**Kick-off memo: automatic machine for laying and hot-pressing film**

Our customers' assembly shops stick adhesive film on flat metal parts by hand, then press it in bench presses. Film goes on crooked, dust gets under it, and fingers get burnt. They need one machine that takes film from the roll, lays it on the part and presses it hot. One operator loads and unloads.

We build special machines and expect to sell 20 of these a year. Two fitters build each one, and no dies or moulds can be paid for at that number. Build cost should stay under €25,000, bought parts and labour included.

**The work**
- Part: aluminium, 70 x 140 x 8 mm.
- Film: 66 mm wide, 0.3 mm thick with its liner, in rolls up to 300 mm across on 3 inch cores.
- Film within 1 mm of its place, with no visible dust under it.
- Pressing force 10 kN, spread evenly, at up to 250 °C.
- One part every 25 s, including 10 s under pressure and 5 s of handling.
- Whatever holds the part must also carry 5 kg of the customer's own tooling.

**The place**
- At most 1000 mm wide, 1400 mm deep and 1800 mm high with everything shut, so that it passes the shops' doors.
- At most 500 kg; two people must be able to roll it into position.
- Parts are loaded 700 to 950 mm above the floor. The operator may sit, so leave knee room at least 350 mm wide and 150 mm deep.
- Indoors, 15 to 35 °C.
- Supply: one single-phase 230 V socket with a 16 A fuse, and shop air at 0.5 to 0.8 MPa.

**Safety**
- No hand may reach a closing point while it moves. Safety distances follow ISO 13855.

# The design

**What 10 kN and 250 °C ask for**

The part's face is 70 x 140 mm, so 10 kN gives 10,000 / 9,800 = 1.02 MPa. That pressure is modest. Keeping it even over a hot face is harder, and so is keeping the heat away from drives and sensors. The force has to close in a short loop that misses the transport axis.

Moving, laying and closing the press have about 10 s between them, because dwell and handling take 15 of the 25 s.

**A straight pass under the film**

A rotary table could load and press at once. With 510 mm between load point and press, its radius is 255 mm. Over a 140 mm part that arc leaves the straight line by 140² / (8 x 255) = 9.6 mm, and the film has to land within 1 mm. So the part travels straight, front to rear, on a shuttle.

The film deck slopes at 32° and passes over the heated platen. A level deck 260 mm long behind the peel edge would push the platen's centre from y = 665 to 858 mm. The machine would grow by 193 mm, to 1433 mm deep, and miss the limit.

**Shuttle and floating nest**

A rodless air cylinder is cheaper, but it can't hold the film's speed while laying. I buy a complete ball screw module with a 700 mm stroke, which also saves the fitters from aligning rails. Its 400 W servo gives 1.27 N m x 2π / 0.010 m x 0.9 ≈ 700 N and 500 mm/s. About 12 kg moves, tooling included; 5 m/s² needs 60 N.

The module must not carry the press. The aluminium nest therefore floats 1 mm on four springs, and the platen pushes it down onto two anvils, each 30 x 170 mm and 104 mm high, beside the module. The module feels only the springs: 4 x 14.7 N/mm x 7 mm ≈ 410 N. Between the anvils the nest bends at about 22 MPa (397 N m over 17,700 mm³). It may bow by up to 0.1 mm, which the 2 mm silicone press pad has to even out.

**Ten kilonewtons without a big cylinder**

At 0.5 MPa an air cylinder needs a 160 mm bore, just where the deck and liner run. Two 25 x 5 ball screws outside the head leave the middle free. Two servos could drive them, but that costs a second drive, and the control would have to keep them in step. One 750 W servo with a brake turns both through a 5:1 reducer and two toothed belts. It gives 2.39 x 5 x 2π / 0.005 x 0.83 ≈ 12 kN at 50 mm/s.

The head runs on four 30 mm posts. Platen, load cell and screws share one line, y = 665, so the force doesn't tip the head forward or back.

The press beam spans 384 mm between the side plates. As a simple beam it sees 960 N m, or about 105 MPa at its high edge (317,000 mm⁴, 34 mm), and bows about 0.2 mm. C45 yields above 300 MPa; aluminium would bow three times as far.

**A table that resists bending**

The screws pull up at x = ±272 and the anvils push down at ±97, so the table bends. A 40 mm slab would weigh 312 kg of the 500 allowed. I take 15 mm plate, ground to 14.5, with two welded ribs 100 mm deep. One rib with 300 mm of plate has 5.0 million mm⁴, against 0.076 million for that plate alone. The table is stress relieved before grinding.

**Heat stays at the platen**

Four 375 W cartridges heat a steel platen of 2.8 kg. With its 0.5 kg die plate it reaches 250 °C in about 4 minutes before losses (3.3 x 480 x 230 / 1,500). A mica board of only 90 x 80 x 8 mm separates it from a blackened carrier that sheds heat below the load cell. Four springs hang the carrier from the beam with 132 N, against about 55 N of weight. It tilts on the cell's crowned button until the pad lies flat. A stainless shield covers the platen toward the liner.

**Film, liner and dust**

The liner turns sharply round a hardened blade with a 0.6 mm blunt edge, and the stiffer film runs straight on. A rubber roller, pressed by a 16 mm air cylinder with 100 N, lays it while the shuttle moves forward.

The feed roller is 40 mm across, so 2 N m pulls 100 N. The reel's felt brake asks for 30 N x 0.25 x 19 mm ≈ 0.14 N m, or under 4 N of web pull at the core. The nip presses with 2 x 33 x 77 / 47 ≈ 108 N. A stepper is enough, since an optical sensor ends each step.

A tacky silicone roller lifts dust off the web and hands it to a peel-off adhesive roll; an ionising bar stands beside them.

**Made without dies**

At 20 a year, everything comes from stock:
- The base and hood frames are sawn square tube, welded and powder coated.
- Most covers, floors and bent brackets are laser-cut sheet.
- Side plates are 20 mm aluminium, laser-cut, then milled and bored from both faces. The beam, deck and slider blocks are doweled to them, so the fitters don't have to measure them in.
- Rollers are turned; blocks are milled in two set-ups where they can be.

Module, motors, screws, bearings, load cell, heaters and switchgear are bought.

**Leads that move**

The nest's vacuum hose runs in an energy chain. The head moves only 75 mm, so its cables and air hoses hang in a free loop from two junction boxes to a hole in the table.

**Hands and hot metal**

Both start buttons must be held for anything to move. A light curtain and two light grids guard the head's movement. With a 60 ms stop, ISO 13855 asks for 2,000 mm/s x 0.06 s = 120 mm; the laying roller's nip lies 160 mm behind the beams. Coded switches watch doors and panels.

**Building and changing rolls**

The base gets its switchgear first, then the table with module and posts. The head is built on the bench and lowered over the posts; press drive and hood follow. For a new roll, the left reel arm swings forward and the flange slides off toward the left doors.

**Check against the brief**

- Part and film: met on size. The reel takes 3 inch cores and a 300 mm roll. There's no knife, so the customers must confirm that the film comes cut to length.
- Film within 1 mm, no dust: to be tested. As drawn, guides and pocket leave 1 + 0.3 = 1.3 mm a side, so the guides must be set closer. The part's face needs a cleaner, which the model lacks.
- 10 kN: met by the drive at 12 kN. Evenness is to be tested, as is table sag, estimated below 0.05 mm.
- 250 °C: met by heater rating for the platen, missed at the film. Heating a part through takes 0.21 x 900 x 230 ≈ 43 kJ. The 2 mm silicone pad, at about 0.3 W/(m K), passes only 0.3 x 0.0098 / 0.002 x 230 ≈ 340 W, or 3.4 kJ in 10 s, so the cold part keeps the film far below 250 °C. The nest needs heaters of its own, not yet in the model; how the 16 A socket can feed them and how the module is kept cool have to be worked out. The load cell is expected at 120 to 140 °C and is rated for 150, a thin margin to be tested.
- 25 s: moves add up to about 7 s, so about 22 s in all; to be tested.
- 5 kg of tooling: met on shuttle thrust and nest springs, missed on room. Four M6 threads in the nest's top, 184 x 120 mm apart, fasten it; without them, each customer would have to drill the nest. Above the nest it may stand only 5 mm high, level with the part, because the laying roller is 300 mm wide. Steel that high over the whole nest, less the part, weighs only 1.1 kg (28,280 mm² x 5 mm), so 5 kg doesn't fit there. Whether what fits is enough, the customers have to say.
- Size: met, at 876 of 1000 mm over the hinges, 1240 of 1400 over the air regulator and 1605 of 1800 high.
- Mass: 400 kg estimated; to be weighed. The four castors carry 150 kg each.
- Loading height: met, part top at 823 mm (700 to 950). Knee room: met, 420 x 171 mm (at least 350 x 150).
- Supply: not shown on power. The ratings add up to about 3 kW, or 13 A before the drives' losses and power factor, which have to be worked out; the drives' short current peaks are to be tested on the 16 A fuse. Air: met, the forces are worked at 0.5 MPa.
- 15 to 35 °C: not shown; load cell and switchgear have to be calculated at 35 °C.
- No hand at a closing point: missed in part. The laying roller keeps its distance if a test confirms the 60 ms stop. But the bar that holds the air cylinder comes down to 94 mm above the module, only 108 mm behind the beams, and the roller's yoke, 119 mm behind them, comes lower still. In front of the hood, the two buttons keep the operator's hands off the shuttle, but not a second person's. Fixed sheet closes the hood's opening down to 410 x 200 mm, as the hose chain's bracket reaches 196 mm from the middle; an opening of 690 mm would leave a hand 140 mm more on each side. But the bracket passes the sheet's left edge at only 9 mm, which can shear a finger. Before release, the shuttle's path in front of it needs a clear cover with a coded switch, so that no hand gets in while anything moves. How the cover opens has to be worked out: it must fit between the two buttons, which stand 442 mm apart, and mustn't hide the touch panel when it's up. Opening and shutting it has to fit into the 3 s left per part.
- €25,000: not costed; parts and fitters' hours have to be priced before release. The bought module, single press motor and lack of dies serve it.

Two dangers have to go before release. The doors have magnets but no locks, so an opened door stops motion but leaves a hot platen within reach. They need locks that hold until the platen is cool enough to touch; how long a roll change then waits has to be measured. If one press belt breaks, the motor's brake holds only the other screw. Each screw needs its own spring-applied brake, able to hold the whole head. Where the brakes sit has to be worked out: above the top bars, the feed belt runs 32 mm from the right screw's axis, and below the table a rib stands 42 mm from both. The model still lacks the clear cover at the hood's opening, the door locks and the screw brakes.

Two more points stay open: the press servo could peak at 36 kN, and only control limits prevent it. At that force the beam sees 3.6 x 105 ≈ 380 MPa and can yield, so the drive needs a mechanical torque limiter, not yet in the model. At the top of the stroke the reel flanges clear the roof by just 5 mm. The roof's sag has to be worked out, and the hood raised if they could touch.

design.py (build123d, millimetres) builds the pieces and their assembly, and ends with product, the parts list, where each made piece names the folder of its shop programs. Its other words: bodies: what moves as one, the first standing still; joins: how the copies of a body hold; joints: a tree, each at 0 in the pose drawn; after: joints that move first; holds_by: the pair that keeps a setting, or hand, or load; stops: copies that meet at the end of a range; couples: gears, screws, belts and cables; followers: pushed along until they touch; springs: their two ends; cables: drawn only; order: each copy with the way it comes from, and how far; show: about six seconds of the product at work; comes_out: pulls right out; yearly: how many are made in a year; spec: the ratings, loads, sizes and flows of such a product; drives: what moves each axis; tools: tool points with their payload; unit: two parts of one bought reducer or screw. Part 1 of 6:

FILE: design.py
"""Automatic hot press shaping machine: a shuttle carries the part under a head that lays film on it and presses it hot."""

from collections import defaultdict
from contextlib import contextmanager
from math import atan2, cos, degrees, hypot, radians, sin, sqrt, tan

from build123d import *


UP, DOWN, RIGHT, LEFT, REAR, FRONT = (0, 0, 1), (0, 0, -1), (1, 0, 0), (-1, 0, 0), (0, 1, 0), (0, -1, 0)
SIDES = (-1, 1)


def corners(a, b):
    return [(i * a, j * b) for i in SIDES for j in SIDES]


def ring(diameter, count, first=0):
    return [(diameter / 2 * cos(radians(first + k * 360 / count)), diameter / 2 * sin(radians(first + k * 360 / count))) for k in range(count)]


# ---- Threads and fits (ISO 261, ISO 273, ISO 4762, ISO 10642, ISO 7380)
PITCH = {3: 0.5, 4: 0.7, 5: 0.8, 6: 1, 8: 1.25, 10: 1.5, 16: 2}
TAP_DRILL = {3: 2.5, 4: 3.3, 5: 4.2, 6: 5, 8: 6.8, 10: 8.5, 16: 14}
CLEARANCE = {3: 3.4, 4: 4.5, 5: 5.5, 6: 6.6, 8: 9}
COUNTERBORE = {4: (8, 4.5), 5: (10, 5.5), 6: (11, 6.5), 8: (15, 9)}
CAP_HEAD = {3: (5.5, 2.5), 4: (7, 3), 5: (8.5, 4), 6: (10, 5), 8: (13, 6)}
BUTTON_HEAD = {3: (5.7, 1.65, 2), 4: (7.6, 2.2, 2.5), 5: (9.5, 2.75, 3), 6: (10.5, 3.3, 4)}
COUNTERSINK = 2.24
SHOULDER_SCREW = {6: (5, 9.5, 10, 4.5), 8: (6, 11, 13, 5.5)}  # ISO 7379, by shoulder: thread, its length, head, its height
LEAD_IN = 0.5
RUNNING, PRESS_FIT, END_PLAY = 0.05, 0.02, 0.15
FORK_PLAY, FORK_END_PLAY, FORK_FLARE, FORK_LIFT = 0.1, 0.5, (1.5, 4), 20  # of the forks that rollers drop into
DOWEL_D, DOWEL_LENGTH, SMALL_DOWEL = 8, 24, (5, 20)
DIAMOND = (0.3, 0.75)  # the rhombus of a diamond pin's head, in diameters from its axis
RIVET_NUT, RIVET_NUT_COLLAR = {4: (6, 10), 5: (7, 12)}, 2  # body and length of blind rivet nuts with flush heads
WASHER = {5: (10, 5.3, 1), 6: (12, 6.4, 1.6), 8: (16, 8.4, 1.6)}  # ISO 7089
# bore, outside, width, shoulder of the inner ring
BEARINGS = {"688": (8, 16, 5, 10.6), "6001": (12, 28, 8, 17.1), "3001": (12, 28, 12, 17.1), "6002": (15, 32, 9, 20.4), "6802": (15, 24, 5, 17.9), "7204": (20, 47, 14, 28.6)}

# ---- Base cabinet
WIDTH, DEPTH = 850, 1170
TUBE, TUBE_R, BASE_WALL, HOOD_WALL = 40, 2, 3, 2
FRAME_H, TABLE_Z, TABLE_STOCK, GRIND_STOCK = 550, 685, 15, 0.5
TABLE_T = TABLE_STOCK - GRIND_STOCK
FRAME_TOP = TABLE_Z - TABLE_T
FRAME_BOTTOM = FRAME_TOP - FRAME_H
HALF = WIDTH / 2
SIDE_X, INNER_X = HALF - TUBE / 2, HALF - TUBE
FRONT_Y, REAR_Y = TUBE / 2, DEPTH - TUBE / 2
LOW_Z, HIGH_Z = FRAME_BOTTOM + TUBE / 2, FRAME_TOP - TUBE / 2
SILL_Z, LINTEL_Z = FRAME_BOTTOM + TUBE, FRAME_TOP - TUBE
BAY_H, BAY_Z = LINTEL_Z - SILL_Z, (LINTEL_Z + SILL_Z) / 2
STUD_Y = (485, 950)
KNEE_W, KNEE_D, SLOT_H = 420, 170, 20
KNEE_X, KNEE_Y = (KNEE_W + TUBE) / 2, KNEE_D + TUBE / 2
WING_W = INNER_X - KNEE_W / 2 - TUBE
WING_X = INNER_X - WING_W / 2
CAP_T = 10
POST_L, SIDE_RAIL_L, CROSS_RAIL_L = FRAME_TOP - FRAME_BOTTOM - CAP_T, DEPTH - 2 * TUBE, 2 * INNER_X
POST_Z = FRAME_BOTTOM + POST_L / 2
SHEET_T, SHEET_SET_BACK = 1.5, 1
FOOT_PLATE, FOOT_INSET = (140, 130, 10), 30
FOOT_PLATE_Z = FRAME_BOTTOM - FOOT_PLATE[2]
BOSS_D, BOSS_H, FOOT_THREAD, FOOT_PAD, FOOT_H = 40, 45, 16, (60, 13), 95  # a foot screws up by 15, which sets the machine on its castors
CASTOR_INSET, CASTOR_PLATE, CASTOR_HOLES = (97, 90), (70, 4), corners(26, 26)
WHEEL_D, WHEEL_W, CASTOR_TRAIL, CASTOR_DROP = 75, 32, 25, 68
PANE_T, PANEL_GAP = 5, 1
PANEL_W = STUD_Y[1] - STUD_Y[0] - TUBE
PANEL_Y = [y - (TUBE + PANEL_W) / 2 for y in STUD_Y]
HANDLE_FLANGE, HANDLE_CUP, HANDLE_MOUTH, HANDLE_PLAY = (120, 62, 2.5), (104, 44, 16), (85, 28), 0.2
PANEL_HANDLES, PANEL_HANDLE_Z = (-117.5, 117.5), 555
CATCH, CATCH_HOLES, CATCH_REACH, STRIKE = (45, 20, 13), (-15, 15), 13.5, (40, 11, 1.5)
LOW_CATCH_Y = [y + side * 147.5 for y in PANEL_Y for side in SIDES]
VENT_W = REAR_Y - STUD_Y[1] - TUBE
VENT_Y = (REAR_Y + STUD_Y[1]) / 2
FAN, FAN_T, FAN_BORE, FAN_HOLES, FAN_Z = 120, 25, 115, corners(52.5, 52.5), 526  # 120 mm fan, holes on 105; its 40 g rotor at 2000 rpm needs no guard (IEC 62368-1, MS1)
LOUVRE, LOUVRE_COLUMNS, LOUVRE_ROWS, LOUVRE_PITCH, LOUVRE_Z = (40, 11, 4), (-30, 30), 10, 20, 210
LOUVRES = [(u, LOUVRE_Z - BAY_Z + k * LOUVRE_PITCH) for u in LOUVRE_COLUMNS for k in range(LOUVRE_ROWS)]
AIR_INLET, AIR_INLET_D = (60, 183 - BAY_Z), 14
GLAZING_STRIP = (150, 12, 3)
TAB, TAB_X, TAB_Z = (30, 40, 6), INNER_X - 15, (260, 590)
BASE_EARTH = (-TAB_X, STUD_Y[1] - 14, 200)
PARTITION, PARTITION_Y, PARTITION_Z = (766, 458, 10), STUD_Y[1] + TUBE / 2, 399
PARTITION_HOLE_X, PARTITION_HOLE_Z, PARTITION_HOLE_D = 325, 200, 50
PORT_X = 35  # two more holes for the cables
# A narrow service panel carries inlet, main switch and air unit; the cover beside it comes off with only its earth wire
REAR_COVER_X, SERVICE_PANEL_X, COVER_H, COVER_SCREW_Z, COVER_RAIL_X = (-420, 218), (222, 420), 540, (200, BAY_Z, 590), (200, 240)
MAINS_INLET, MAIN_SWITCH, PANEL_EARTH, COVER_EARTH, PANEL_HOLE = (350, 500), (330, 600), (350, 440), (170, 200), 22.3
REGULATOR, REGULATOR_AT, BULKHEADS = (42, 150, 60), (290, 340), [(265, 190), (315, 190)]
INLET_BODY, INLET_FLANGE = (32, 24.5, 28), (38, 30, 3)  # IEC 60320 C20

# ---- Table
TABLE_SCREWS = [(side * SIDE_X, y) for side in SIDES for y in (FRONT_Y, REAR_Y)]
RIB, RIB_Y = (680, 100, 15), (615, 895)  # welded on before the top is ground; they keep its sag under 0.05 at 10 kN
START_X, START_Y, START_BUTTON, START_HOLES = 250, 135, (58, 30, 45), (-20, 20)
SPARE_HOLES = [(side * START_X + u, 103) for side in SIDES for u in (-24, 24)]
HOSE_HOLE, HOSE_HOLE_D = (-198, 451), 25
LOOM_HOLE, LOOM_HOLE_D, GROMMET_WALL = (110, 1020), 40, 1.5
MOTOR_HOLES, PANEL_CABLE_HOLE, START_CABLE_D, EARTH_STUD = [(-200, 1034), (-200, 984)], (365, 362), 10, (-330, 1060)

# ---- Hood
HOOD_Y, HOOD_TOP = 300, 1605
HOOD_D, HOOD_MID_Y, HOOD_FRONT_Y = DEPTH - HOOD_Y, (DEPTH + HOOD_Y) / 2, HOOD_Y + TUBE / 2
EAVE_Z = HOOD_TOP - TUBE
HOOD_POST_L, HOOD_POST_Z = EAVE_Z - TABLE_Z, (EAVE_Z + TABLE_Z) / 2
HOOD_SCREW_Y, HOOD_SCREW_X, ACCESS_D = (-368, 368), (-353, 353), 15
HOOD_SCREWS = [(side * SIDE_X, HOOD_MID_Y + y) for side in SIDES for y in HOOD_SCREW_Y] + [(x, REAR_Y) for x in HOOD_SCREW_X]
CROSSBAR_Z, OPENING_W, OPENING_H, OPENING_R = 940, 410, 200, 30  # no wider than the nest and its chain bracket need
SURROUND_H = CROSSBAR_Z - TUBE / 2 - TABLE_Z
FASCIA_Z, FASCIA_FLANGE, BEND_R = (CROSSBAR_Z + TUBE / 2 + PANEL_GAP, EAVE_Z - PANEL_GAP), 34, 1.5
FASCIA_SCREW_Z = (1000, 1260, 1520)
WINDOW_X, WINDOW_Z, WINDOW_NOTCH, WINDOW_R, WINDOW_LAP = 340, (1005, 1520), (96, 1232), 15, 15
HMI, HMI_BODY, HMI_SCREEN, HMI_AT = (204, 150, 6), (191, 137, 34), (118, 89), (238, 1110)
PANEL_CLAMP, PANEL_CLAMP_HOLES = (60, 8, 20), (-20, 20)
CONTROL_X, CONTROL_Z = (160, 210, 260, 310), 1003
# The curtain's field has no blind ends and spans the opening above the module; below it a grid on each post looks into a mirror beside the module
CURTAIN, CURTAIN_Z, GRID, GRID_Z = (18, 34, 130), 835, (18, 34, 83), 727.5
CURTAIN_HOLES, GRID_HOLES = ([(side * 11, side * (size[2] / 2 - 12)) for side in SIDES] for size in (CURTAIN, GRID))
MIRROR, MIRROR_X, MIRROR_FOOT, MIRROR_HOLES = (10, 14, 82), 80, (40, 10), (15, 33)
FASCIA_X, PACKER = INNER_X - 1, (24, 560, 1)  # packers make up the frame's welding tolerance
ROOF_STRIPS, FASCIA_STRIP_X, HOOD_EARTH = (-250, 250), (-290, 0, 290), (-330, DEPTH - TUBE - TAB[1] / 2, TABLE_Z + 20)
DOOR_PROFILE, DOOR_WALL, DOOR_CHAMBER, DOOR_GROOVE, DOOR_GAP = (30, 18), 2.5, 20, (7, 5.7), 2
DOOR_H, DOOR_Z = EAVE_Z - TABLE_Z - TUBE - 2 * DOOR_GAP, (EAVE_Z + TABLE_Z + TUBE) / 2
SIDE_DOOR_W, REAR_DOOR_W = HOOD_D / 2 - TUBE - 2 * DOOR_GAP, INNER_X - 2 * DOOR_GAP
PANE_INSET, KEY_LEG, DOOR_HANDLE, DOOR_CATCH, DOOR_OPEN = 23.5, 36, 80, 55, 181
HINGE_Z, HINGE_LEAF, HINGE_AXIS, HINGE_REACH, HINGE_HOLES = (-360, 360), (31, 6, 50), (-3, -7), 19, (-15, 15)
HINGE_SCREW_Z = [z + v for z in HINGE_Z for v in HINGE_HOLES]
DOOR_CATCH_OFFSET = DOOR_PROFILE[1] + STRIKE[2] + CATCH_REACH - TUBE / 2

# ---- Shuttle: TOYO ETH14 ball screw module, motor folded back on the left
MODULE_W, MODULE_H, MODULE_Y, MODULE_L, NOSE_L, MODULE_FLOOR = 135, 85, 32, 1048, 28, 10
MODULE_END = MODULE_Y + MODULE_L
MODULE_SCREWS = [(side * 15, y) for side in SIDES for y in (110, 350, 570, 916)]
MODULE_DOWELS, DOWEL_SLOT = [(0, 140), (0, 860)], 10  # the rear one stands in a slot
SHUTTLE_Y, SHUTTLE_TRAVEL, SHUTTLE_LEAD = 600, (150, 850), 10
FRONT_SENSOR_Y, HOME_SENSOR_Y, MODULE_SENSOR, MODULE_SENSOR_Z = 165, 305, (7, 14, 36), 26.5
# A flag on the carriage runs through the sensors' slots, and trips each limit before the buffer is met
SENSOR_SLOT, FLAG, FLAG_PAD_H, LIMIT_RUN, LOAD_RUN = (3, 8), (1, 30, 56), 18, 2, 5
FLAG_Y = FRONT_SENSOR_Y - SHUTTLE_TRAVEL[0] - LIMIT_RUN
MODULE_SENSOR_Y = (FRONT_SENSOR_Y, HOME_SENSOR_Y, SHUTTLE_TRAVEL[1] - LIMIT_RUN + FLAG_Y + FLAG[1])
RAIL_X, RAIL, GUIDE_BLOCK, GUIDE_Y = 38, 15, (34, 56, 20), 45
SHUTTLE_SCREW_D, SHUTTLE_SCREW_Z, SUPPORT_L, THRUST_Y, THRUST_L = 16, 42, 20, 960, 40
CARRIAGE_L, CARRIAGE_H, CARRIAGE_X, CARRIAGE_HOLES = 150, 90, 69, corners(62, 62)
BELT_CASE_L, BELT_CASE_WALL, BELT_LID_T, SHUTTLE_MOTOR_X = 37, 8, 3, -127.5
BELT_CASE_X = (-170, 70)
LID_SCREWS = [(x, z) for x in (BELT_CASE_X[0] + 5, BELT_CASE_X[1] - 5) for z in (48, 72)]  # above the hood's rear sill
# flange, length, pilot, bolt circle, screw, shaft, shaft length
SHUTTLE_SERVO, PRESS_SERVO, SERVO_FLANGE_T = (60, 115, 50, 70, 5, 14, 33), (80, 170, 70, 90, 6, 19, 35), 8
# across the teeth, flanges, track, hub: HTD 5M with 24 and 40 teeth
SMALL_PULLEY, LARGE_PULLEY, PULLEY_HUB, BELT_T = (37, 42, 18, 26), (62.5, 68, 18, 36), 10, 3.6
SHUTTLE_TRACK_Y = MODULE_END + SHUTTLE_SERVO[6]
# The nest floats on the saddle. The platen pushes it down on two anvils, which take the force and the heat; the module bears the springs' 410 N
SADDLE, NEST, NEST_GAP, NEST_FLOAT, NEST_HOLES, NEST_SHOULDER = (150, 170, 12), (224, 170, 28), 3, 1, corners(46, 62), 20
NEST_SPRING, NEST_BUSH, NEST_DOWEL_L = (14, 1.8, 4, 16, 22), (10, 25), 40  # a spring: outside, wire, coils, fitted, free
NEST_DOWELS, PART, POCKET_DEPTH, PART_R, PART_PLAY = [(-46, -15), (46, 15)], (70, 140, 8), 3, 5, 0.3
POCKET_LEAD, POCKET_ANGLE = 2, 30  # finds a part that is laid 1.4 aside
VACUUM_GROOVE, VACUUM_PORT, VACUUM_AT, VACUUM_Z = (4, 1, 40, 110), 10, -16, 11
TOOL_HOLES = corners(92, 60)  # M6, for the customer's own tooling
SADDLE_Z = TABLE_Z + CARRIAGE_H
NEST_Z = SADDLE_Z + SADDLE[2] + NEST_GAP
PART_TOP = NEST_Z + NEST[2] - POCKET_DEPTH + PART[2]
ANVIL, ANVIL_X, ANVIL_HOLES = (30, 170, NEST_Z - NEST_FLOAT - TABLE_Z), 97, (-75, 75)
CHAIN_X, CHAIN_D, CHAIN_END, CHAIN_HOLES, CHAIN_REACH, CHAIN_SPARE = -175, 16, (36, 20, 16), (-13, 13), 40, 40  # energy chain for the vacuum hose
CHAIN_Y = sum(SHUTTLE_TRAVEL) / 2 + CHAIN_REACH
CHAIN_BRACKET, CHAIN_BRACKET_HOLES = (26, 84, 26, 3), [(v, 18) for v in (-7, 7)]

# ---- Press: each side is laid out about its screw's axis, from the table's top
LIFT_X, LIFT_Y, POST_Y, POST_D, LIFT_LEAD, LIFT_SCREW_D = 272, 665, 150, 30, 5, 25
BASE_PLATE, BASE_PLATE_HOLES = (130, 366, 15), corners(54, 171)
HOLD_DOWN_HOLES = corners(50, 75)  # screws from below take the ball screw's pull of 5 kN
BASE_DOWELS, POST_SEAT = [(50, -105), (50, 105)], 3
HOLDER_FLANGE, HOLDER_BOSS, HOLDER_HOLES, HOLDER_SET_Z = (54, 8), (42, 52), corners(20, 20), (20, 40)
TOP_BAR, TOP_BAR_Z, TOP_BAR_HOLE = (40, 334, 15), 1067, 14
GUIDE_POST_L = TOP_BAR_Z - TABLE_Z - BASE_PLATE[2] + POST_SEAT
HOUSING_FLANGE, HOUSING_BOSS, HOUSING_HOLES = (90, 10), (60, 25), ring(78, 4)
SPIGOT, HOUSING_LIP_D, RETAINER, RETAINER_HOLES, TABLE_BORE = (66, 10), 36, (38, 8), ring(56.5, 4, 45), 70
THRUST_Z, RINGS_PROUD = BASE_PLATE[2] - SPIGOT[1], 0.4  # the outer rings stand out of the housing, so that the retainer clamps them
SLIDER, SLIDER_CAP_T, SLIDER_Z, SLIDER_SEAT = (61, 394, 50), 24, 963, (420, 54, 1)  # milled seats in the side plates set the sliders' distance
NUT_PLAY = 0.4  # the nut finds its own place
COLLAR, COLLAR_SCREW, COLLAR_SLIT = (54, 15), (21, 8), 2  # slit clamping collar for a 30 mm shaft
SLIDER_CAP_Y, SLIDER_SCREWS, SLIDER_DOWEL_Y = (-180, -33, 33, 180), [(side * 158, z) for side in SIDES for z in (10, 40)], (-80, 80)
BUSH_D, NUT_D, NUT_L, NUT_FLANGE, NUT_HOLES = 34, 40, 40, (62, 10, 48), ring(51, 4, 45)  # DIN 69051 nut
PULLEY_LAND_Z, SCREW_END, SCREW_KEY, REDUCER_KEY = -47, (15, -74), (5, 40), (6, 40)
BELT_CENTRES, BELT_SLOT = 300, 20  # the belts form a V, so sliding the drive rearward by 10 adds 4 to both centres
DRIVE_Y = LIFT_Y + round(sqrt(BELT_CENTRES ** 2 - LIFT_X ** 2), 1)
MOTOR_PLATE, MOTOR_PLATE_Y, MOTOR_PLATE_Z, SPACER_D = (150, 190, 10), -20, -82, 16
SPACER_HOLES = [(x, MOTOR_PLATE_Y + y) for x, y in corners(58, 70)]
REDUCER, REDUCER_ADAPTER, REDUCER_PILOT, REDUCER_HOLES, REDUCER_SHAFT, REDUCER_RATIO = (80, 70), 45, 60, ring(70, 4, 45), (20, 70), 5
PROX_X, PROX_Y, PROX_BRACKET, PROX_HOLES = -229, 925, (40, 50, 250, 6), (-10, 10)
PROX_FOOT_X, PROX_GAP, PROX_L, PROX_HOLE_D, PROX_SLOT = -38, 1, 40, 8.4, 12  # the nuts set the gap and the height

# ---- Head: (s, n) lie along the sloping deck and square to it, from the peel edge
PEEL_Y, PEEL_Z, SLOPE = 523, 846, 32
ALONG, NORMAL = (0, cos(radians(SLOPE)), sin(radians(SLOPE))), (0, -sin(radians(SLOPE)), cos(radians(SLOPE)))
DECK_FRAME = Pos(0, PEEL_Y, PEEL_Z) * Rot(SLOPE, 0, 0)


def on_slope(s, n):
    return PEEL_Y + s * ALONG[1] + n * NORMAL[1], PEEL_Z + s * ALONG[2] + n * NORMAL[2]


PLATE_X, PLATE_T = 192, 20
OUTER_X = PLATE_X + PLATE_T
PLATE_N, PLATE_S, PLATE_REAR_N, PLATE_BOTTOM, PLATE_NOSE_Y, NOTCH = 203, (-19, 477), -109, 865, 385, (507, 920)
PLATE_HOLE, PLATE_HOLE_D, TIE_SUNK = (502, 935), 6.6, 7
DECK_S, DECK_T, DECK_SCREW_S, BLADE, BLADE_BEVEL, BLADE_SCREWS = (35, 260), 12, (85, 235), (300, 65, 4), 20, [(x, 50) for x in (-120, -50, 50, 120)]
BLADE_LAND = 0.6  # a blunt edge, which cuts neither liner nor hand
DECK_DOWEL_S = (105, 215)
SIDE_BLOCK, SIDE_BLOCK_AT, SIDE_BLOCK_SCREWS, SIDE_BLOCK_HOLES = (28, 44, 8), (176, 132), (-14, 14), [(-8, -5), (-8, 5), (8, -5), (8, 5)]
FILM, FILM_GUIDE, FILM_GUIDE_S, FILM_GUIDE_X, FILM_GUIDE_HOLES = (66, 200, 0.3), (116, 25, 4), (117, 150), 92, (-35, 35)
ROD_D, SENSOR_ROD, LINER_ROD = 10, (59, 92), (255, -19)
SENSOR_X, SENSOR_HOLDER, FILM_SENSOR, FILM_SENSOR_N, FILM_SENSOR_HOLES = -FILM[0] / 2, (12, 24, 86), (11, 20, 31), 36, (-9, 9)
CORE_D, SLEEVE_L, THIN_SLEEVE_D, SLEEVE_D, SQUEEZE, SEAT_X, SHOULDER_L = 14, 300, 20, 32, 0.1, 155, 2
# The pinch roller lies on the web, and the yellow cleaning roller on the white one, by their own weight; the first lifts in its slots, the others out of their forks
PINCH, PINCH_BRACKET, PINCH_HOLES, PINCH_BAR, PINCH_DROP, PINCH_LIFT = (179, THIN_SLEEVE_D / 2 + FILM[2]), (15, 44, 23), (-16, 16), (10, 8), 0.6, 3
IDLER, FEED, TAKE_UP, ROLLER_D, TAKE_UP_D = (303, 65), (425, -42), (450, 116), 40, 30
# The nip roller rides on two arms, which two springs press with 110 N at the liner; a quarter turn of the cam shaft opens it by 2.5
NIP_SQUEEZE, NIP_SLEEVE_L, NIP_ARM, NIP_ARM_S, NIP_ARM_GAP = 0.3, 100, (15, 24), (-12, 95), 0.5
NIP = (FEED[0], FEED[1] + (ROLLER_D + SLEEVE_D) / 2 - NIP_SQUEEZE)
NIP_PIVOT, NIP_SPRING_S, NIP_X, PIVOT_D, JOURNAL_D, JOURNAL_L = (378, NIP[1]), 455, PLATE_X - NIP_ARM_GAP - NIP_ARM[0], 12, 8, 12
SPRING_SEAT, SPRING_SEAT_HOLES, SPRING_POCKET = (16, 32, 16), (-10, 10), (11, 4)
SPRING_N = NIP[1] + NIP_ARM[1] / 2 - SPRING_POCKET[1]
CAM_D, CAM_FLAT, CAM_GAP, CAM_L, LEVER = 20, 4.5, 1, 20, (20, 70, 10)
CAM = (463, NIP[1] - NIP_ARM[1] / 2 - CAM_GAP - CAM_FLAT)
NIP_OPEN = degrees(atan2(CAM_D / 2 - CAM_FLAT - CAM_GAP, CAM[0] - NIP_PIVOT[0]))
CORD_X, CORD_D, FEED_GROOVE_D, TAKE_UP_GROOVE_D = -168, 5, 34, 22
# The waste winds on a card core, which slips between two felt pads at 0.26 N m; a roll of 300 leaves 125 of it
WASTE_CORE, CLUTCH_SPRING, CLUTCH_WASHER_T = (40, 30.5, 80), (37, 2.2, 3, 20, 30), 2
CLEANER, CLEANER_ANGLE, MANDREL_D, CORE_GRIP, TACKY_DROP = (378, 185), 20, 20, 0.08, 6
TACKY = (CLEANER[0] + (SLEEVE_D - SQUEEZE) * cos(radians(CLEANER_ANGLE)), CLEANER[1] + (SLEEVE_D - SQUEEZE) * sin(radians(CLEANER_ANGLE)))
CLEANER_TOP, CLEANER_SCREWS = 208, [(366, 166), (366, 137)]
CLEANER_OUTLINE = [(355, 127), (378, 127), (410, 160), (452, 160), (452, CLEANER_TOP), (355, CLEANER_TOP)]
BRIDGE, BRIDGE_S, BRIDGE_SCREW_X, KNOB_X, IONISER = (24, 10), 440, (166, 182), 130, (290, 20, 24)
STEPPER_AT, STEPPER, STEPPER_PILOT, STEPPER_HOLES, STEPPER_SHAFT = (145, 159.5), (86, 65), 73, corners(34.8, 34.8), 14  # NEMA 34, 345 from the feed roller
STEPPER_FLANGE_T, STEPPER_HOLE_D, STEPPER_FLOAT = 12, 6.5, 1.5  # it shifts on its screws to tension the belt
STEPPER_END, STEPPER_SUNK, STEPPER_POCKET = 37, 8, 91  # a catalogue shaft reaches the pulley from a pocket in the plate
FEED_HUB_X, FLAT = OUTER_X + 1 + PULLEY_HUB / 2, 1
FEED_TRACK_X = FEED_HUB_X + PULLEY_HUB / 2
FEED_END_X = FEED_TRACK_X + SMALL_PULLEY[2]
# The reel's shaft stands out from two bearings on the right arm. For a new roll the left arm swings forward, and flange and roll slide out by the left doors
REEL, ARM, ARM_N, ARM_SCREWS = (311, 422), (15, 60), (160, 450), [(u, n) for u in (-19, 19) for n in (172, 192)]
SWING_T, SWING_PIVOT, SWING_SLOT_R, SWING, SWING_PLAY, SWING_FLARE = 10, (REEL[0], ARM_SCREWS[1][1]), 20, 70, 0.2, (5, 26)
REEL_HOUSING, REEL_HOUSING_FLANGE, REEL_HOUSING_HOLES = (44, 26), (64, 10), ring(54, 4, 45)
REEL_D, REEL_T, REEL_X, REEL_HOLES, REEL_HOLE_D, REEL_PHASE = 345, 5, 158, ring(246, 6), 50, (45, 12)
REEL_SHAFT_D, HUB_COLLAR, HUB_SPIGOT, HUB_BOSS, HUB_HOLES = 25, (100, 3), (75.8, 28, 3), (40, 26), ring(56, 3)  # for a 3 inch core, 76.2 inside
GRIP_RING, GRIP_GROOVE, HUB_SCREW_Z = (71, 3), (4, 14), -17  # the core squeezes an O-ring, by which the brake holds it
BRAKE_D, BRAKE_BORE, BRAKE_PAD_T, BRAKE_DISC_T, BRAKE_SEAT, BRAKE_SPRING, BRAKE_THREAD = 44, 33, 2, 4, (12, 12), (18, 1.6, 4, 16, 24), (8, 34)
BRAKE_X = OUTER_X + ARM[0]
# Part, platen and load cell lie on the screws' line. Springs draw the carrier up to the cell's crowned button, on which it tilts until the pad lies flat
PLATEN, PLATEN_Z, PLATEN_HOLES = (150, 150, 18), 845, corners(36, 32)
DIE_T, DIE_HOLES, PRESS_PAD = 3, corners(68, 60), (90, 148, 2)
HEATER, HEATER_X, INSULATION, CARRIER = (10, 150), (-54, -18, 18, 54), (90, 80, 8), (220, 90, 10)
HEATER_SET_Y, CUT_OUT_X, PLATEN_EARTH_X = 68, 36, -36  # the set screws bear on the heaters' cold ends
CELL, CELL_BUTTON, CELL_SEAT, THRUST_PAD = (38, 16), (10, 3), 5, (16, 5)
HANGERS, HANGER_SHOULDER, PRESSURE_SPRING = corners(95, 10), 40, (10, 1.1, 7, 19, 30)  # 33 N a spring
PAD_Z = PLATEN_Z - DIE_T - PRESS_PAD[2]
CARRIER_Z = PLATEN_Z + PLATEN[2] + INSULATION[2]
BEAM_Z = CARRIER_Z + CARRIER[2] - CELL_SEAT + CELL[1]
BEAM_Y, BEAM_N, BEAM_SCREWS, BEAM_DOWEL = (-25, 47), -17, [(-3, 9), (36, 10), (34, 29)], (16, 11)
SHIELD, SHIELD_Y, SHIELD_S, SHIELD_SCREWS = (360, 1), 584, 208, [(side * 160, s) for side in SIDES for s in (170, 195)]
CHEEK, CHEEK_SCREW_Y, FRONT_BAR_T, FRONT_BAR_SCREW_Z = (16, 79, 35), (25, 62), 10, (8, 27)
CHEEK_Y, CHEEK_Z = NOTCH[0] - CHEEK[1], NOTCH[1] - CHEEK[2]
FRONT_BAR_HOLES = [(side * x, 19) for side in SIDES for x in (56, 139)]
CYLINDER, CYLINDER_Z, CYLINDER_HOLES, GUIDE_ROD_X, APPLICATOR_STROKE = (64, 30, 63), 891, [(x, z) for x in (-13, 13) for z in (8, 22)], 23, 30
CYLINDER_Y = CHEEK_Y + FRONT_BAR_T + CYLINDER[1] / 2
CYLINDER_DROP, YOKE, YOKE_SCREW_X, YOKE_END_HOLES, EAR, APPLICATOR_REACH = 13, (28, 14), (-12, 12), (-7, 7), (10, 24), 44
YOKE_Z = CYLINDER_Z - CYLINDER_DROP - YOKE[1] / 2
JUNCTION_BOX, JUNCTION_AT, JUNCTION_HOLES = (80, 100, 80), (915, 925), (-48, 48)  # power on the right plate, signals on the left
GLAND, FRONT_GLANDS, REAR_GLANDS = (15, 12), [(u, v) for v in (-24, 0, 24) for u in (-24, 0, 24)], corners(15, 15)  # M12
# Downward the pad meets the part, the nest the anvils 1 mm on, and full force takes 1 mm more; then come the limit switch and the collars
PRESS_TOUCH, PRESS_GIVE, OVERRUN = PART_TOP - PAD_Z, 1, 1
PRESS_LIMIT = PRESS_TOUCH - NEST_FLOAT - PRESS_GIVE - OVERRUN
PRESS_RANGE = (PRESS_LIMIT - OVERRUN, TOP_BAR_Z - SLIDER_Z - SLIDER[2])
PROX_Z = (PLATE_BOTTOM + PRESS_LIMIT, PLATE_BOTTOM + PRESS_RANGE[1] - 4)  # each switches as the left plate's lower edge passes its centre
PRESS_REST, PRESS_LAY, LOAD_Y = 20, -10, SHUTTLE_TRAVEL[0] + LOAD_RUN

# ---- Switchgear on the partition's rear face
DIN_RAIL, DIN_RAIL_Z, DIN_SCREW_X = (700, 35, 7.5), 540, (-330, -110, 110, 330)  # EN 60715 top hat
# x, width, height, depth
RAIL_UNITS = {"Terminals": (-300, 90, 55, 45), "Heater relay": (-230, 45, 100, 110), "Safety relay": (-182, 45, 100, 115), "Force amplifier": (-145, 23, 90, 80),
              "Heat controller": (-110, 35, 90, 80), "Controller": (-10, 150, 90, 80), "Stepper supply": (105, 63, 125, 115), "Control supply": (170, 55, 125, 115),
              "Contactor": (280, 45, 80, 85), "Breaker": (325, 36, 85, 70)}
SECOND_CONTACTOR = -48
PLATE_UNITS = {"Shuttle drive": (-270, 45, 160, 150), "Press drive": (-195, 60, 160, 170), "Stepper driver": (-120, 48, 150, 100),
               "Valve block": (125, 60, 90, 50), "Ejector": (190, 20, 90, 45), "Mains filter": (250, 50, 90, 60)}
PLATE_UNIT_Z, UNIT_LUG = 320, (8, 3)
BOARD, BOARD_X, BOARD_HOLES, STANDOFF_H = (120, 70, 1.6), 0, corners(55, 30), 10
SENSOR_PLUGS, SUPPLY_PLUG, IONISER_PLUG, SIGNAL_PLUG = [(16 * k - 40, 24) for k in range(6)], (-40, -24), (-22, -24), (24, -24)


# ======== Features
CORNER, HANGING, STANDING = (Align.MIN,) * 3, (Align.CENTER, Align.CENTER, Align.MAX), (Align.CENTER, Align.CENTER, Align.MIN)
CUT = Mode.SUBTRACT


def facing(way, points):
    return [Location(Plane(origin=point, z_dir=way)) for point in points]


def level(z, points):
    return [(x, y, z) for x, y in points]


def about(size, middle=0):
    return middle - size / 2, middle + size / 2


def against(way):
    return tuple(-v for v in way)


def block(x, y, z, mode=Mode.ADD):
    with Locations((min(x), min(y), min(z))):
        Box(abs(x[1] - x[0]), abs(y[1] - y[0]), abs(z[1] - z[0]), align=CORNER, mode=mode)


def boss(way, points, d, height):
    with Locations(*facing(way, points)):
        Cylinder(d / 2, height, align=STANDING)


def hole(way, points, d, depth):
    """Holes in the face that looks toward way."""
    with Locations(*facing(way, points)):
        Cylinder(d / 2, depth, align=HANGING, mode=CUT)


def cone(way, points, d, mouth):
    with Locations(*facing(way, points)):
        Cone(d / 2, mouth / 2, (mouth - d) / 2, align=HANGING, mode=CUT)


def tapped(way, points, size, depth):
    """Blind thread, drilled three pitches deeper."""
    hole(way, points, size, depth)
    hole(way, points, TAP_DRILL[size], depth + 3 * PITCH[size])


def counterbored(way, points, size, depth, sunk=None):
    hole(way, points, CLEARANCE[size], depth)
    hole(way, points, COUNTERBORE[size][0], sunk or COUNTERBORE[size][1])


def countersunk(way, points, size, depth):
    hole(way, points, CLEARANCE[size], depth)
    cone(way, points, CLEARANCE[size], COUNTERSINK * size)


def seat(way, points, d, depth):
    """H7 bore with a lead-in."""
    hole(way, points, d, depth)
    cone(way, points, d, d + 2 * LEAD_IN)


def drilled(way, points, d, depth):
    """Blind hole that ends in the drill's point of 118 degrees."""
    hole(way, points, d, depth)
    with Locations(*(where * Pos(0, 0, -depth) for where in facing(way, points))):
        Cone(0, d / 2, 0.3 * d, align=HANGING, mode=CUT)


def doweled(way, points, d=DOWEL_D, length=DOWEL_LENGTH):
    """Blind hole that half a dowel is pressed into."""
    seat(way, points, d - PRESS_FIT, length / 2)
    drilled(way, points, d - PRESS_FIT, length / 2 + 1)


def rivet_nut_holes(faces, wall, size=5):
    for way, points in faces.items():
        seat(way, points, RIVET_NUT[size][0], wall)


def bearing_seat(way, points, kind, through, tight=0):
    """The seat's floor bears on the outer ring only."""
    _, outside, width, shoulder = BEARINGS[kind]
    seat(way, points, outside - tight, width + END_PLAY)
    hole(way, points, round(shoulder + 2), through)


def outline(points, plane=Plane.XY, radius=0):
    with BuildSketch(plane) as sketch:
        with BuildLine():
            Polyline(*points, close=True)
        make_face()
        if radius:
            fillet(sketch.vertices(), radius)
    return sketch.sketch


def rounded(width, height, radius, plane=Plane.XY, places=((0, 0),)):
    with BuildSketch(plane) as sketch:
        with Locations(*places):
            RectangleRounded(width, height, radius)
    return sketch.sketch


def fork(width, reach, plane, flare=FORK_FLARE):
    """A slot with its round end about the origin; its flared mouth lies at y = reach."""
    r, lip = width / 2, width / 2 + flare[0]
    with BuildSketch(plane) as sketch:
        with BuildLine():
            Polyline(*mirrored([(r, 0), (r, reach - flare[1]), (lip, reach), (lip, reach + r)]))
            ThreePointArc((-r, 0), (0, -r), (r, 0))
        make_face()
    return sketch.sketch


def bearing_fork(kind, reach, plane):
    return fork(BEARINGS[kind][1] + FORK_PLAY, reach, plane)


def sink_fork(sketch, way, point, kind):
    """A blind fork or slot in the face that looks toward way; a hole clears the inner ring."""
    _, _, width, shoulder = BEARINGS[kind]
    extrude(sketch, amount=width + FORK_END_PLAY, dir=against(way), mode=CUT)
    hole(way, [point], round(shoulder + 2), TUBE)


def mirrored(points):
    return [*points, *((-u, v) for u, v in reversed(points))]


def half_section(points):
    return outline(points, Plane.XZ)


def stepped(start, steps):
    """Half section of a shaft from start through steps of (diameter, end), chamfered at every outside corner."""
    points, before = [(0, start)], 0
    for k, (d, end) in enumerate(steps):
        r, after = d / 2, steps[k + 1][0] / 2 if k + 1 < len(steps) else 0
        points += [(r - LEAD_IN, start), (r, start + LEAD_IN)] if r > before + LEAD_IN else [(r, start)]
        points += [(r, end - LEAD_IN), (r - LEAD_IN, end)] if r > after + LEAD_IN else [(r, end)]
        start, before = end, r
    return half_section([*points, (0, start)])


def tube_section(wall, plane):
    with BuildSketch(plane) as sketch:
        RectangleRounded(TUBE, TUBE, TUBE_R)
        Rectangle(TUBE - 2 * wall, TUBE - 2 * wall, mode=CUT)
    return sketch.sketch


ACROSS = {"X": Plane.YZ, "Y": Plane.XZ, "Z": Plane.XY}


def tube(axis, length, wall=BASE_WALL):
    extrude(tube_section(wall, ACROSS[axis]), amount=length / 2, both=True)


def plain_tube(axis, length, wall=BASE_WALL):
    with BuildPart() as piece:
        tube(axis, length, wall)
    return piece.part


def plate(size):
    Box(*size, align=STANDING)


def plain_plate(size):
    with BuildPart() as piece:
        plate(size)
    return piece.part


def angle_bracket(width, foot, height, thick):
    """Bent sheet with its outer corner on the y axis: the foot points to -x, the leg to +z."""
    with BuildSketch(Plane.XZ) as section:
        with Locations((-foot, height)):
            RectangleRounded(2 * foot, 2 * height, 2 * thick)
            RectangleRounded(2 * (foot - thick), 2 * (height - thick), thick, mode=CUT)
            Rectangle(foot, height, align=(Align.MIN, Align.MAX), mode=Mode.INTERSECT)
    extrude(section.sketch, amount=width / 2, both=True)


def spring(size):  # drawn as its envelope
    outside, wire, _, fitted, _ = size
    return washer(outside, outside - 2 * wire, fitted)


def infill(width, height):
    return width, height, SHEET_T


def mitre(length, width, height):
    """Keeps the part of a bar along x that lies between two 45 degree cuts; its long edge is on y = -width / 2."""
    extrude(outline(mirrored([(length / 2, -width / 2), (length / 2 - width, width / 2)])), amount=height, both=True, mode=Mode.INTERSECT)


def handle_windows(places, upright=False):
    size = [v + 2 * HANDLE_PLAY for v in HANDLE_CUP[:2]]
    extrude(rounded(*(size[::-1] if upright else size), 4, places=places), amount=PANE_T, mode=CUT)


# ======== Base cabinet
FRONT_INFILL, SLOT_INFILL, KNEE_BACK, KNEE_SIDE = infill(WING_W, BAY_H), infill(KNEE_W, SLOT_H), infill(KNEE_W, BAY_H), infill(KNEE_D - TUBE, BAY_H)
WING_FLOOR, FRONT_FLOOR = infill(WING_W, KNEE_D - TUBE), infill(CROSS_RAIL_L, STUD_Y[0] - KNEE_Y - TUBE)
MIDDLE_FLOOR, REAR_FLOOR, VENT_PANEL = infill(CROSS_RAIL_L, PANEL_W), infill(CROSS_RAIL_L, VENT_W), infill(VENT_W, BAY_H)
REAR_LEG_NUTS = {REAR: [(0, TUBE / 2, z - POST_Z) for z in COVER_SCREW_Z]}  # for the rear cover


def make_front_leg():
    return plain_tube("Z", POST_L)


def make_rear_leg():
    with BuildPart() as piece:
        tube("Z", POST_L)
        rivet_nut_holes(REAR_LEG_NUTS, BASE_WALL)
    return piece.part


def make_leg_cap():
    with BuildPart() as piece:
        extrude(rounded(TUBE, TUBE, TUBE_R), amount=CAP_T)
        hole(UP, [(0, 0, CAP_T)], 8, CAP_T)
    return piece.part


LOWER_RAIL_NUTS, UPPER_RAIL_NUTS = ({way: [(0, y + u - DEPTH / 2, way[2] * TUBE / 2) for y in catches for u in CATCH_HOLES]} for way, catches in ((UP, LOW_CATCH_Y), (DOWN, PANEL_Y)))


def side_rail(nuts):
    with BuildPart() as piece:
        tube("Y", SIDE_RAIL_L)
        rivet_nut_holes(nuts, BASE_WALL, 4)
    return piece.part


def make_lower_side_rail():
    return side_rail(LOWER_RAIL_NUTS)


def make_upper_side_rail():
    return side_rail(UPPER_RAIL_NUTS)


def make_cross_rail():
    return plain_tube("X", CROSS_RAIL_L)


REAR_RAIL_NUTS = {REAR: [(x, TUBE / 2, 0) for x in COVER_RAIL_X]}  # for the rear cover and the service panel


def make_rear_rail():
    with BuildPart() as piece:
        tube("X", CROSS_RAIL_L)
        rivet_nut_holes(REAR_RAIL_NUTS, BASE_WALL)
    return piece.part


def make_stud():
    return plain_tube("Z", BAY_H)


def make_knee_post():
    return plain_tube("Z", BAY_H + TUBE)


def make_knee_rail():
    return plain_tube("X", KNEE_W)


def make_front_sill():
    return plain_tube("X", WING_W)


def make_knee_sill():
    return plain_tube("Y", KNEE_D - TUBE)


def make_foot_plate():
    with BuildPart() as piece:
        plate(FOOT_PLATE)
        x, y = FOOT_PLATE[0] / 2 - CASTOR_INSET[0], FOOT_PLATE[1] / 2 - CASTOR_INSET[1]
        hole(DOWN, [(x + u, y + v, 0) for u, v in CASTOR_HOLES], 6, FOOT_PLATE[2])
    return piece.part


def make_foot_boss():
    with BuildPart() as piece:
        revolve(stepped(0, [(BOSS_D, BOSS_H)]), Axis.Z)
        hole(UP, [(0, 0, BOSS_H)], FOOT_THREAD, BOSS_H)
    return piece.part


def make_tab():  # on an earth tab the seat of the tag is masked
    with BuildPart() as piece:
        plate(TAB)
        hole(UP, [(0, 0, TAB[2])], 6, TAB[2])
    return piece.part


def make_glazing_strip():
    return plain_plate(GLAZING_STRIP)


def make_front_infill():
    return plain_plate(FRONT_INFILL)


def make_slot_infill():
    return plain_plate(SLOT_INFILL)


def make_knee_back():
    return plain_plate(KNEE_BACK)


def make_knee_side():
    return plain_plate(KNEE_SIDE)


def make_wing_floor():
    return plain_plate(WING_FLOOR)


def make_front_floor():
    return plain_plate(FRONT_FLOOR)


def make_middle_floor():
    return plain_plate(MIDDLE_FLOOR)


def make_rear_floor():
    return plain_plate(REAR_FLOOR)


def fan_opening(thickness):
    hole(DOWN, [(0, FAN_Z - BAY_Z, 0)], FAN_BORE, thickness)
    hole(DOWN, [(u, FAN_Z - BAY_Z + v, 0) for u, v in FAN_HOLES], CLEARANCE[4], thickness)


def louvre_hood(lift):
    """A louvre's hood: open along its lower edge, falling to its other three sides."""
    length, width, height = LOUVRE
    with BuildPart() as hood:
        extrude(outline([(-width / 2, lift), (width / 2, lift), (-width / 2, lift + height)], Plane.YZ), amount=length / 2, both=True)
        extrude(outline(mirrored([(length / 2, lift), (length / 2 - height, lift + height)]), Plane.XZ), amount=width, both=True, mode=Mode.INTERSECT)
    return hood.part


def make_vent_panel():
    outside, inside = louvre_hood(SHEET_T), louvre_hood(0)
    with BuildPart() as piece:
        plate(VENT_PANEL)
        fan_opening(SHEET_T)
        hole(DOWN, [(*AIR_INLET, 0)], AIR_INLET_D + 0.5, SHEET_T)
        with Locations(*LOUVRES):
            add(outside)
            add(inside, mode=CUT)
    return piece.part


def make_vent_window():
    with BuildPart() as piece:
        plate((VENT_W - 2 * PANEL_GAP, BAY_H - 2 * PANEL_GAP, PANE_T))
        fan_opening(PANE_T)
        with BuildSketch():
            with Locations(*LOUVRES):
                SlotOverall(LOUVRE[0], 2 * LOUVRE[2])
        extrude(amount=PANE_T, mode=CUT)
    return piece.part


def make_lower_panel():
    """Stands on the lower rail; y = 0 is its lower edge."""
    with BuildPart() as piece:
        block(about(PANEL_W - 2 * PANEL_GAP), (0, BAY_H - PANEL_GAP), (0, PANE_T))
        handle_windows([(u, PANEL_HANDLE_Z - SILL_Z) for u in PANEL_HANDLES])
    return piece.part


def make_strike():
    return plain_plate(STRIKE)


def lug_holes(x, z, height):
    return [(x, z + side * (height + 2 * UNIT_LUG[0]) / 2) for side in SIDES]


def unit_holes(name):
    x, _, height, _ = PLATE_UNITS[name]
    return lug_holes(x, PLATE_UNIT_Z, height)


def make_partition():
    """Seen from the front; the switchgear sits on z = 0."""
    def behind(points):
        return [(x, z - PARTITION_Z, 0) for x, z in points]
    thickness = PARTITION[2]
    with BuildPart() as piece:
        plate(PARTITION)
        hole(DOWN, behind([(side * x, PARTITION_HOLE_Z) for side in SIDES for x in (PARTITION_HOLE_X, PORT_X)]), PARTITION_HOLE_D, thickness)
        hole(DOWN, behind([(side * TAB_X, z) for side in SIDES for z in TAB_Z]), CLEARANCE[6], thickness)
        hole(DOWN, behind([(x, DIN_RAIL_Z) for x in DIN_SCREW_X] + [p for name in PLATE_UNITS for p in unit_holes(name)]), 4, thickness)
        hole(DOWN, behind([(BOARD_X + u, PLATE_UNIT_Z + v) for u, v in BOARD_HOLES]), 3, thickness)
    return piece.part


def cover_screws(side):
    return [(side * SIDE_X, z) for z in COVER_SCREW_Z] + [(COVER_RAIL_X[side > 0], z) for z in (LOW_Z, HIGH_Z)]


def cover_holes(points, d):
    hole(DOWN, [(x, z - BAY_Z, 0) for x, z in points], d, SHEET_T)


def rear_sheet(span, side, earth):
    extrude(rounded(span[1] - span[0], COVER_H, 5, places=[(sum(span) / 2, 0)]), amount=SHEET_T)
    cover_holes(cover_screws(side), CLEARANCE[5])
    cover_holes([earth], CLEARANCE[6])


def make_rear_cover():
    with BuildPart() as piece:
        rear_sheet(REAR_COVER_X, -1, COVER_EARTH)
    return piece.part


def make_service_panel():
    with BuildPart() as piece:
        rear_sheet(SERVICE_PANEL_X, 1, PANEL_EARTH)
        block(about(INLET_BODY[0] + 2 * HANDLE_PLAY, MAINS_INLET[0]), about(INLET_BODY[1] + 2 * HANDLE_PLAY, MAINS_INLET[1] - BAY_Z), (0, SHEET_T), CUT)
        cover_holes([MAIN_SWITCH], PANEL_HOLE)
        cover_holes(BULKHEADS, AIR_INLET_D + 0.5)
        cover_holes(lug_holes(*REGULATOR_AT, REGULATOR[1]), CLEARANCE[4])
    return piece.part


def make_sensor_board():
    with BuildPart() as piece:
        plate(BOARD)
        hole(DOWN, level(0, BOARD_HOLES), 3.2, BOARD[2])
    return piece.part


TABLE_DOWELS = MODULE_DOWELS + [(side * (LIFT_X + u), LIFT_Y + v) for side in SIDES for u, v in BASE_DOWELS]
ANVIL_SCREWS = [(side * ANVIL_X, LIFT_Y + v) for side in SIDES for v in ANVIL_HOLES]
MIRROR_SCREWS = [(side * MIRROR_X, HOOD_FRONT_Y + v) for side in SIDES for v in MIRROR_HOLES]


def make_rib():
    return plain_plate(RIB)


def make_table():
    """Its ground top is z = 0, its front edge y = 0. The seats of module, anvils and base plates stay free of paint."""
    def through(points, d):
        hole(UP, level(0, points), d, TABLE_T)
    with BuildPart() as piece:
        block(about(WIDTH), (0, DEPTH), (-TABLE_T, 0))
        counterbored(UP, level(0, TABLE_SCREWS), 8, TABLE_T)
        through(HOOD_SCREWS + [(side * LIFT_X + u, LIFT_Y + v) for side in SIDES for u, v in BASE_PLATE_HOLES], 8)
        through([(u, DRIVE_Y + v) for u, v in SPACER_HOLES], 8)
        through([(side * LIFT_X + u, LIFT_Y + v) for side in SIDES for u, v in HOLD_DOWN_HOLES], CLEARANCE[8])
        through(MODULE_SCREWS, CLEARANCE[6])
        through(ANVIL_SCREWS, CLEARANCE[8])
        through(MIRROR_SCREWS, CLEARANCE[4])
        through([(CHAIN_X + u, CHAIN_Y) for u in CHAIN_HOLES], 4)
        seat(UP, level(0, TABLE_DOWELS), DOWEL_D - PRESS_FIT, TABLE_T)
        through([(side * START_X + u, START_Y) for side in SIDES for u in START_HOLES], CLEARANCE[4])
        through([(side * START_X, START_Y) for side in SIDES], START_CABLE_D)
        through(SPARE_HOLES, 5)
        through([(side * LIFT_X, LIFT_Y) for side in SIDES], TABLE_BORE)
        through([HOSE_HOLE, PANEL_CABLE_HOLE, *MOTOR_HOLES], HOSE_HOLE_D)
        through([LOOM_HOLE], LOOM_HOLE_D)
        through([EARTH_STUD, *((PROX_X + PROX_FOOT_X, PROX_Y + v) for v in PROX_HOLES)], 6)
    return piece.part

# ======== Hood
POST_HINGE_Z = [DOOR_Z + z - HOOD_POST_Z for z in HINGE_SCREW_Z]
GUARD_NUTS = [(u, z + v) for z, holes in ((CURTAIN_Z, CURTAIN_HOLES), (GRID_Z, GRID_HOLES)) for u, v in holes]
FRONT_POST_NUTS = {RIGHT: [(TUBE / 2, 0, z) for z in POST_HINGE_Z], LEFT: [(-TUBE / 2, u, z - HOOD_POST_Z) for u, z in (*((0, z) for z in FASCIA_SCREW_Z), *GUARD_NUTS)]}
REAR_POST_NUTS = {RIGHT: FRONT_POST_NUTS[RIGHT], REAR: [(0, TUBE / 2, z) for z in POST_HINGE_Z]}
TOP_RAIL_NUTS, SILL_NUTS = ({way: [(side * DOOR_CATCH + u, DOOR_CATCH_OFFSET, way[2] * TUBE / 2) for side in SIDES for u in CATCH_HOLES]} for way in (DOWN, UP))
STILE_NUTS = {UP: [(z, HINGE_AXIS[0] + HINGE_REACH - DOOR_PROFILE[0] / 2, DOOR_PROFILE[1] / 2) for z in HINGE_SCREW_Z]}


def hood_post(nuts):
    with BuildPart() as piece:
        tube("Z", HOOD_POST_L, HOOD_WALL)
        rivet_nut_holes(nuts, HOOD_WALL)
    return piece.part


def make_front_post():
    return hood_post(FRONT_POST_NUTS)


def make_rear_post():
    return hood_post(REAR_POST_NUTS)


def top_rail(length, catches):
    with BuildPart() as piece:
        tube("X", length, HOOD_WALL)
        mitre(length, TUBE, TUBE)
        if catches:
            rivet_nut_holes(TOP_RAIL_NUTS, HOOD_WALL, 4)
    return piece.part


def make_front_top_rail():
    return top_rail(WIDTH, False)


def make_rear_top_rail():
    return top_rail(WIDTH, True)


def make_side_top_rail():
    return top_rail(HOOD_D, True)


def hood_sill(length, screws):
    """Screwed to the table through its lower wall."""
    with BuildPart() as piece:
        tube("X", length, HOOD_WALL)
        hole(UP, [(x, 0, TUBE / 2) for x in screws], ACCESS_D, HOOD_WALL)
        hole(DOWN, [(x, 0, -TUBE / 2) for x in screws], CLEARANCE[8], HOOD_WALL)
        rivet_nut_holes(SILL_NUTS, HOOD_WALL, 4)
    return piece.part


def make_side_sill():
    return hood_sill(HOOD_D - 2 * TUBE, HOOD_SCREW_Y)


def make_rear_sill():
    return hood_sill(CROSS_RAIL_L, HOOD_SCREW_X)


def make_crossbar():
    return plain_tube("X", CROSS_RAIL_L, HOOD_WALL)


SURROUND = infill(CROSS_RAIL_L, SURROUND_H)


def make_surround():
    with BuildPart() as piece:
        plate(SURROUND)
        extrude(rounded(OPENING_W, 2 * OPENING_H, OPENING_R, places=[(0, -SURROUND_H / 2)]), amount=SHEET_T, mode=CUT)
    return piece.part


def window_outline(lap):
    x, low, high, notch_x, notch_z = WINDOW_X + lap, WINDOW_Z[0] - lap, WINDOW_Z[1] + lap, WINDOW_NOTCH[0] + lap, WINDOW_NOTCH[1] - lap
    return outline([(u, z - FASCIA_Z[0]) for u, z in ((-x, low), (notch_x, low), (notch_x, notch_z), (x, notch_z), (x, high), (-x, high))], radius=WINDOW_R)


def make_fascia():
    """Its face lies between z = 0 and SHEET_T, its flanges point to -z; y = 0 is its lower edge."""
    height, foot = FASCIA_Z[1] - FASCIA_Z[0], SHEET_T - FASCIA_FLANGE
    with BuildPart() as piece:
        with BuildSketch(Plane.XZ):
            with Locations((0, foot)):
                RectangleRounded(2 * FASCIA_X, 2 * FASCIA_FLANGE, BEND_R + SHEET_T)
                RectangleRounded(2 * (FASCIA_X - SHEET_T), 2 * (FASCIA_FLANGE - SHEET_T), BEND_R, mode=CUT)
                Rectangle(WIDTH, 2 * FASCIA_FLANGE, align=(Align.CENTER, Align.MAX), mode=CUT)
        extrude(amount=-height)
        extrude(window_outline(0), amount=SHEET_T, dir=UP, mode=CUT)
        block(about(HMI_BODY[0] + 1, HMI_AT[0]), about(HMI_BODY[1] + 1, HMI_AT[1] - FASCIA_Z[0]), (0, SHEET_T), CUT)
        hole(DOWN, [(x, CONTROL_Z - FASCIA_Z[0], 0) for x in CONTROL_X], PANEL_HOLE, SHEET_T)
        for side in SIDES:
            hole((side, 0, 0), [(side * FASCIA_X, z - FASCIA_Z[0], SHEET_T + SHEET_SET_BACK - TUBE / 2) for z in FASCIA_SCREW_Z], CLEARANCE[6], SHEET_T)
    return piece.part


def make_packer():
    with BuildPart() as piece:
        plate(PACKER)
        hole(DOWN, [(0, z - FASCIA_SCREW_Z[1], 0) for z in FASCIA_SCREW_Z], CLEARANCE[6], PACKER[2])
    return piece.part


def make_window():
    with BuildPart() as piece:
        extrude(window_outline(WINDOW_LAP), amount=PANE_T, dir=UP)
    return piece.part


def make_roof():
    with BuildPart() as piece:
        extrude(rounded(CROSS_RAIL_L - 2 * PANEL_GAP, HOOD_D - 2 * TUBE - 2 * PANEL_GAP, 2), amount=PANE_T)
    return piece.part


def door_section():
    """Door profile across x: the frame's outer edge at -y, the glazing groove at +y, the door's face at +z."""
    width, thick = DOOR_PROFILE
    with BuildSketch(Plane.YZ) as sketch:
        RectangleRounded(width, thick, 0.5)
        with Locations((DOOR_WALL - width / 2, 0)):
            Rectangle(DOOR_CHAMBER - DOOR_WALL, thick - 2 * DOOR_WALL, align=(Align.MIN, Align.CENTER), mode=CUT)
        with Locations((width / 2, 0)):
            Rectangle(2 * DOOR_GROOVE[0], DOOR_GROOVE[1], mode=CUT)
    return sketch.sketch


def door_member(length, hinged=False):
    width, thick = DOOR_PROFILE
    with BuildPart() as piece:
        extrude(door_section(), amount=length / 2, both=True)
        mitre(length, width, thick)
        if hinged:
            rivet_nut_holes(STILE_NUTS, DOOR_WALL)
    return piece.part


def make_hinge_stile():
    return door_member(DOOR_H, hinged=True)


def make_closing_stile():
    return door_member(DOOR_H)


def make_side_door_rail():
    return door_member(SIDE_DOOR_W)


def make_rear_door_rail():
    return door_member(REAR_DOOR_W)


def door_pane(width):
    with BuildPart() as piece:
        extrude(rounded(width - 2 * PANE_INSET, DOOR_H - 2 * PANE_INSET, 2), amount=PANE_T)
        handle_windows([(width / 2 + DOOR_GAP - DOOR_HANDLE, 0)], upright=True)
    return piece.part


def make_side_pane():
    return door_pane(SIDE_DOOR_W)


def make_rear_pane():
    return door_pane(REAR_DOOR_W)


# ======== Shuttle
def make_saddle():
    top = SADDLE[2]
    with BuildPart() as piece:
        extrude(rounded(*SADDLE[:2], 5), amount=top)
        counterbored(UP, level(top, CARRIAGE_HOLES), 6, top)
        hole(UP, level(top, NEST_HOLES), SHOULDER_SCREW[6][0], top)
        seat(UP, level(top, NEST_DOWELS), DOWEL_D - PRESS_FIT, top)
    return piece.part


def make_anvil():
    with BuildPart() as piece:
        plate(ANVIL)
        tapped(DOWN, [(0, v, 0) for v in ANVIL_HOLES], 8, 18)
    return piece.part


def make_chain_bracket():
    _, _, _, thick = CHAIN_BRACKET
    with BuildPart() as piece:
        angle_bracket(*CHAIN_BRACKET)
        hole(DOWN, [(CHAIN_X + NEST[0] / 2 + u, 0, 0) for u in CHAIN_HOLES], 4, thick)
        hole(RIGHT, [(0, v, z) for v, z in CHAIN_BRACKET_HOLES], CLEARANCE[4], thick)
    return piece.part
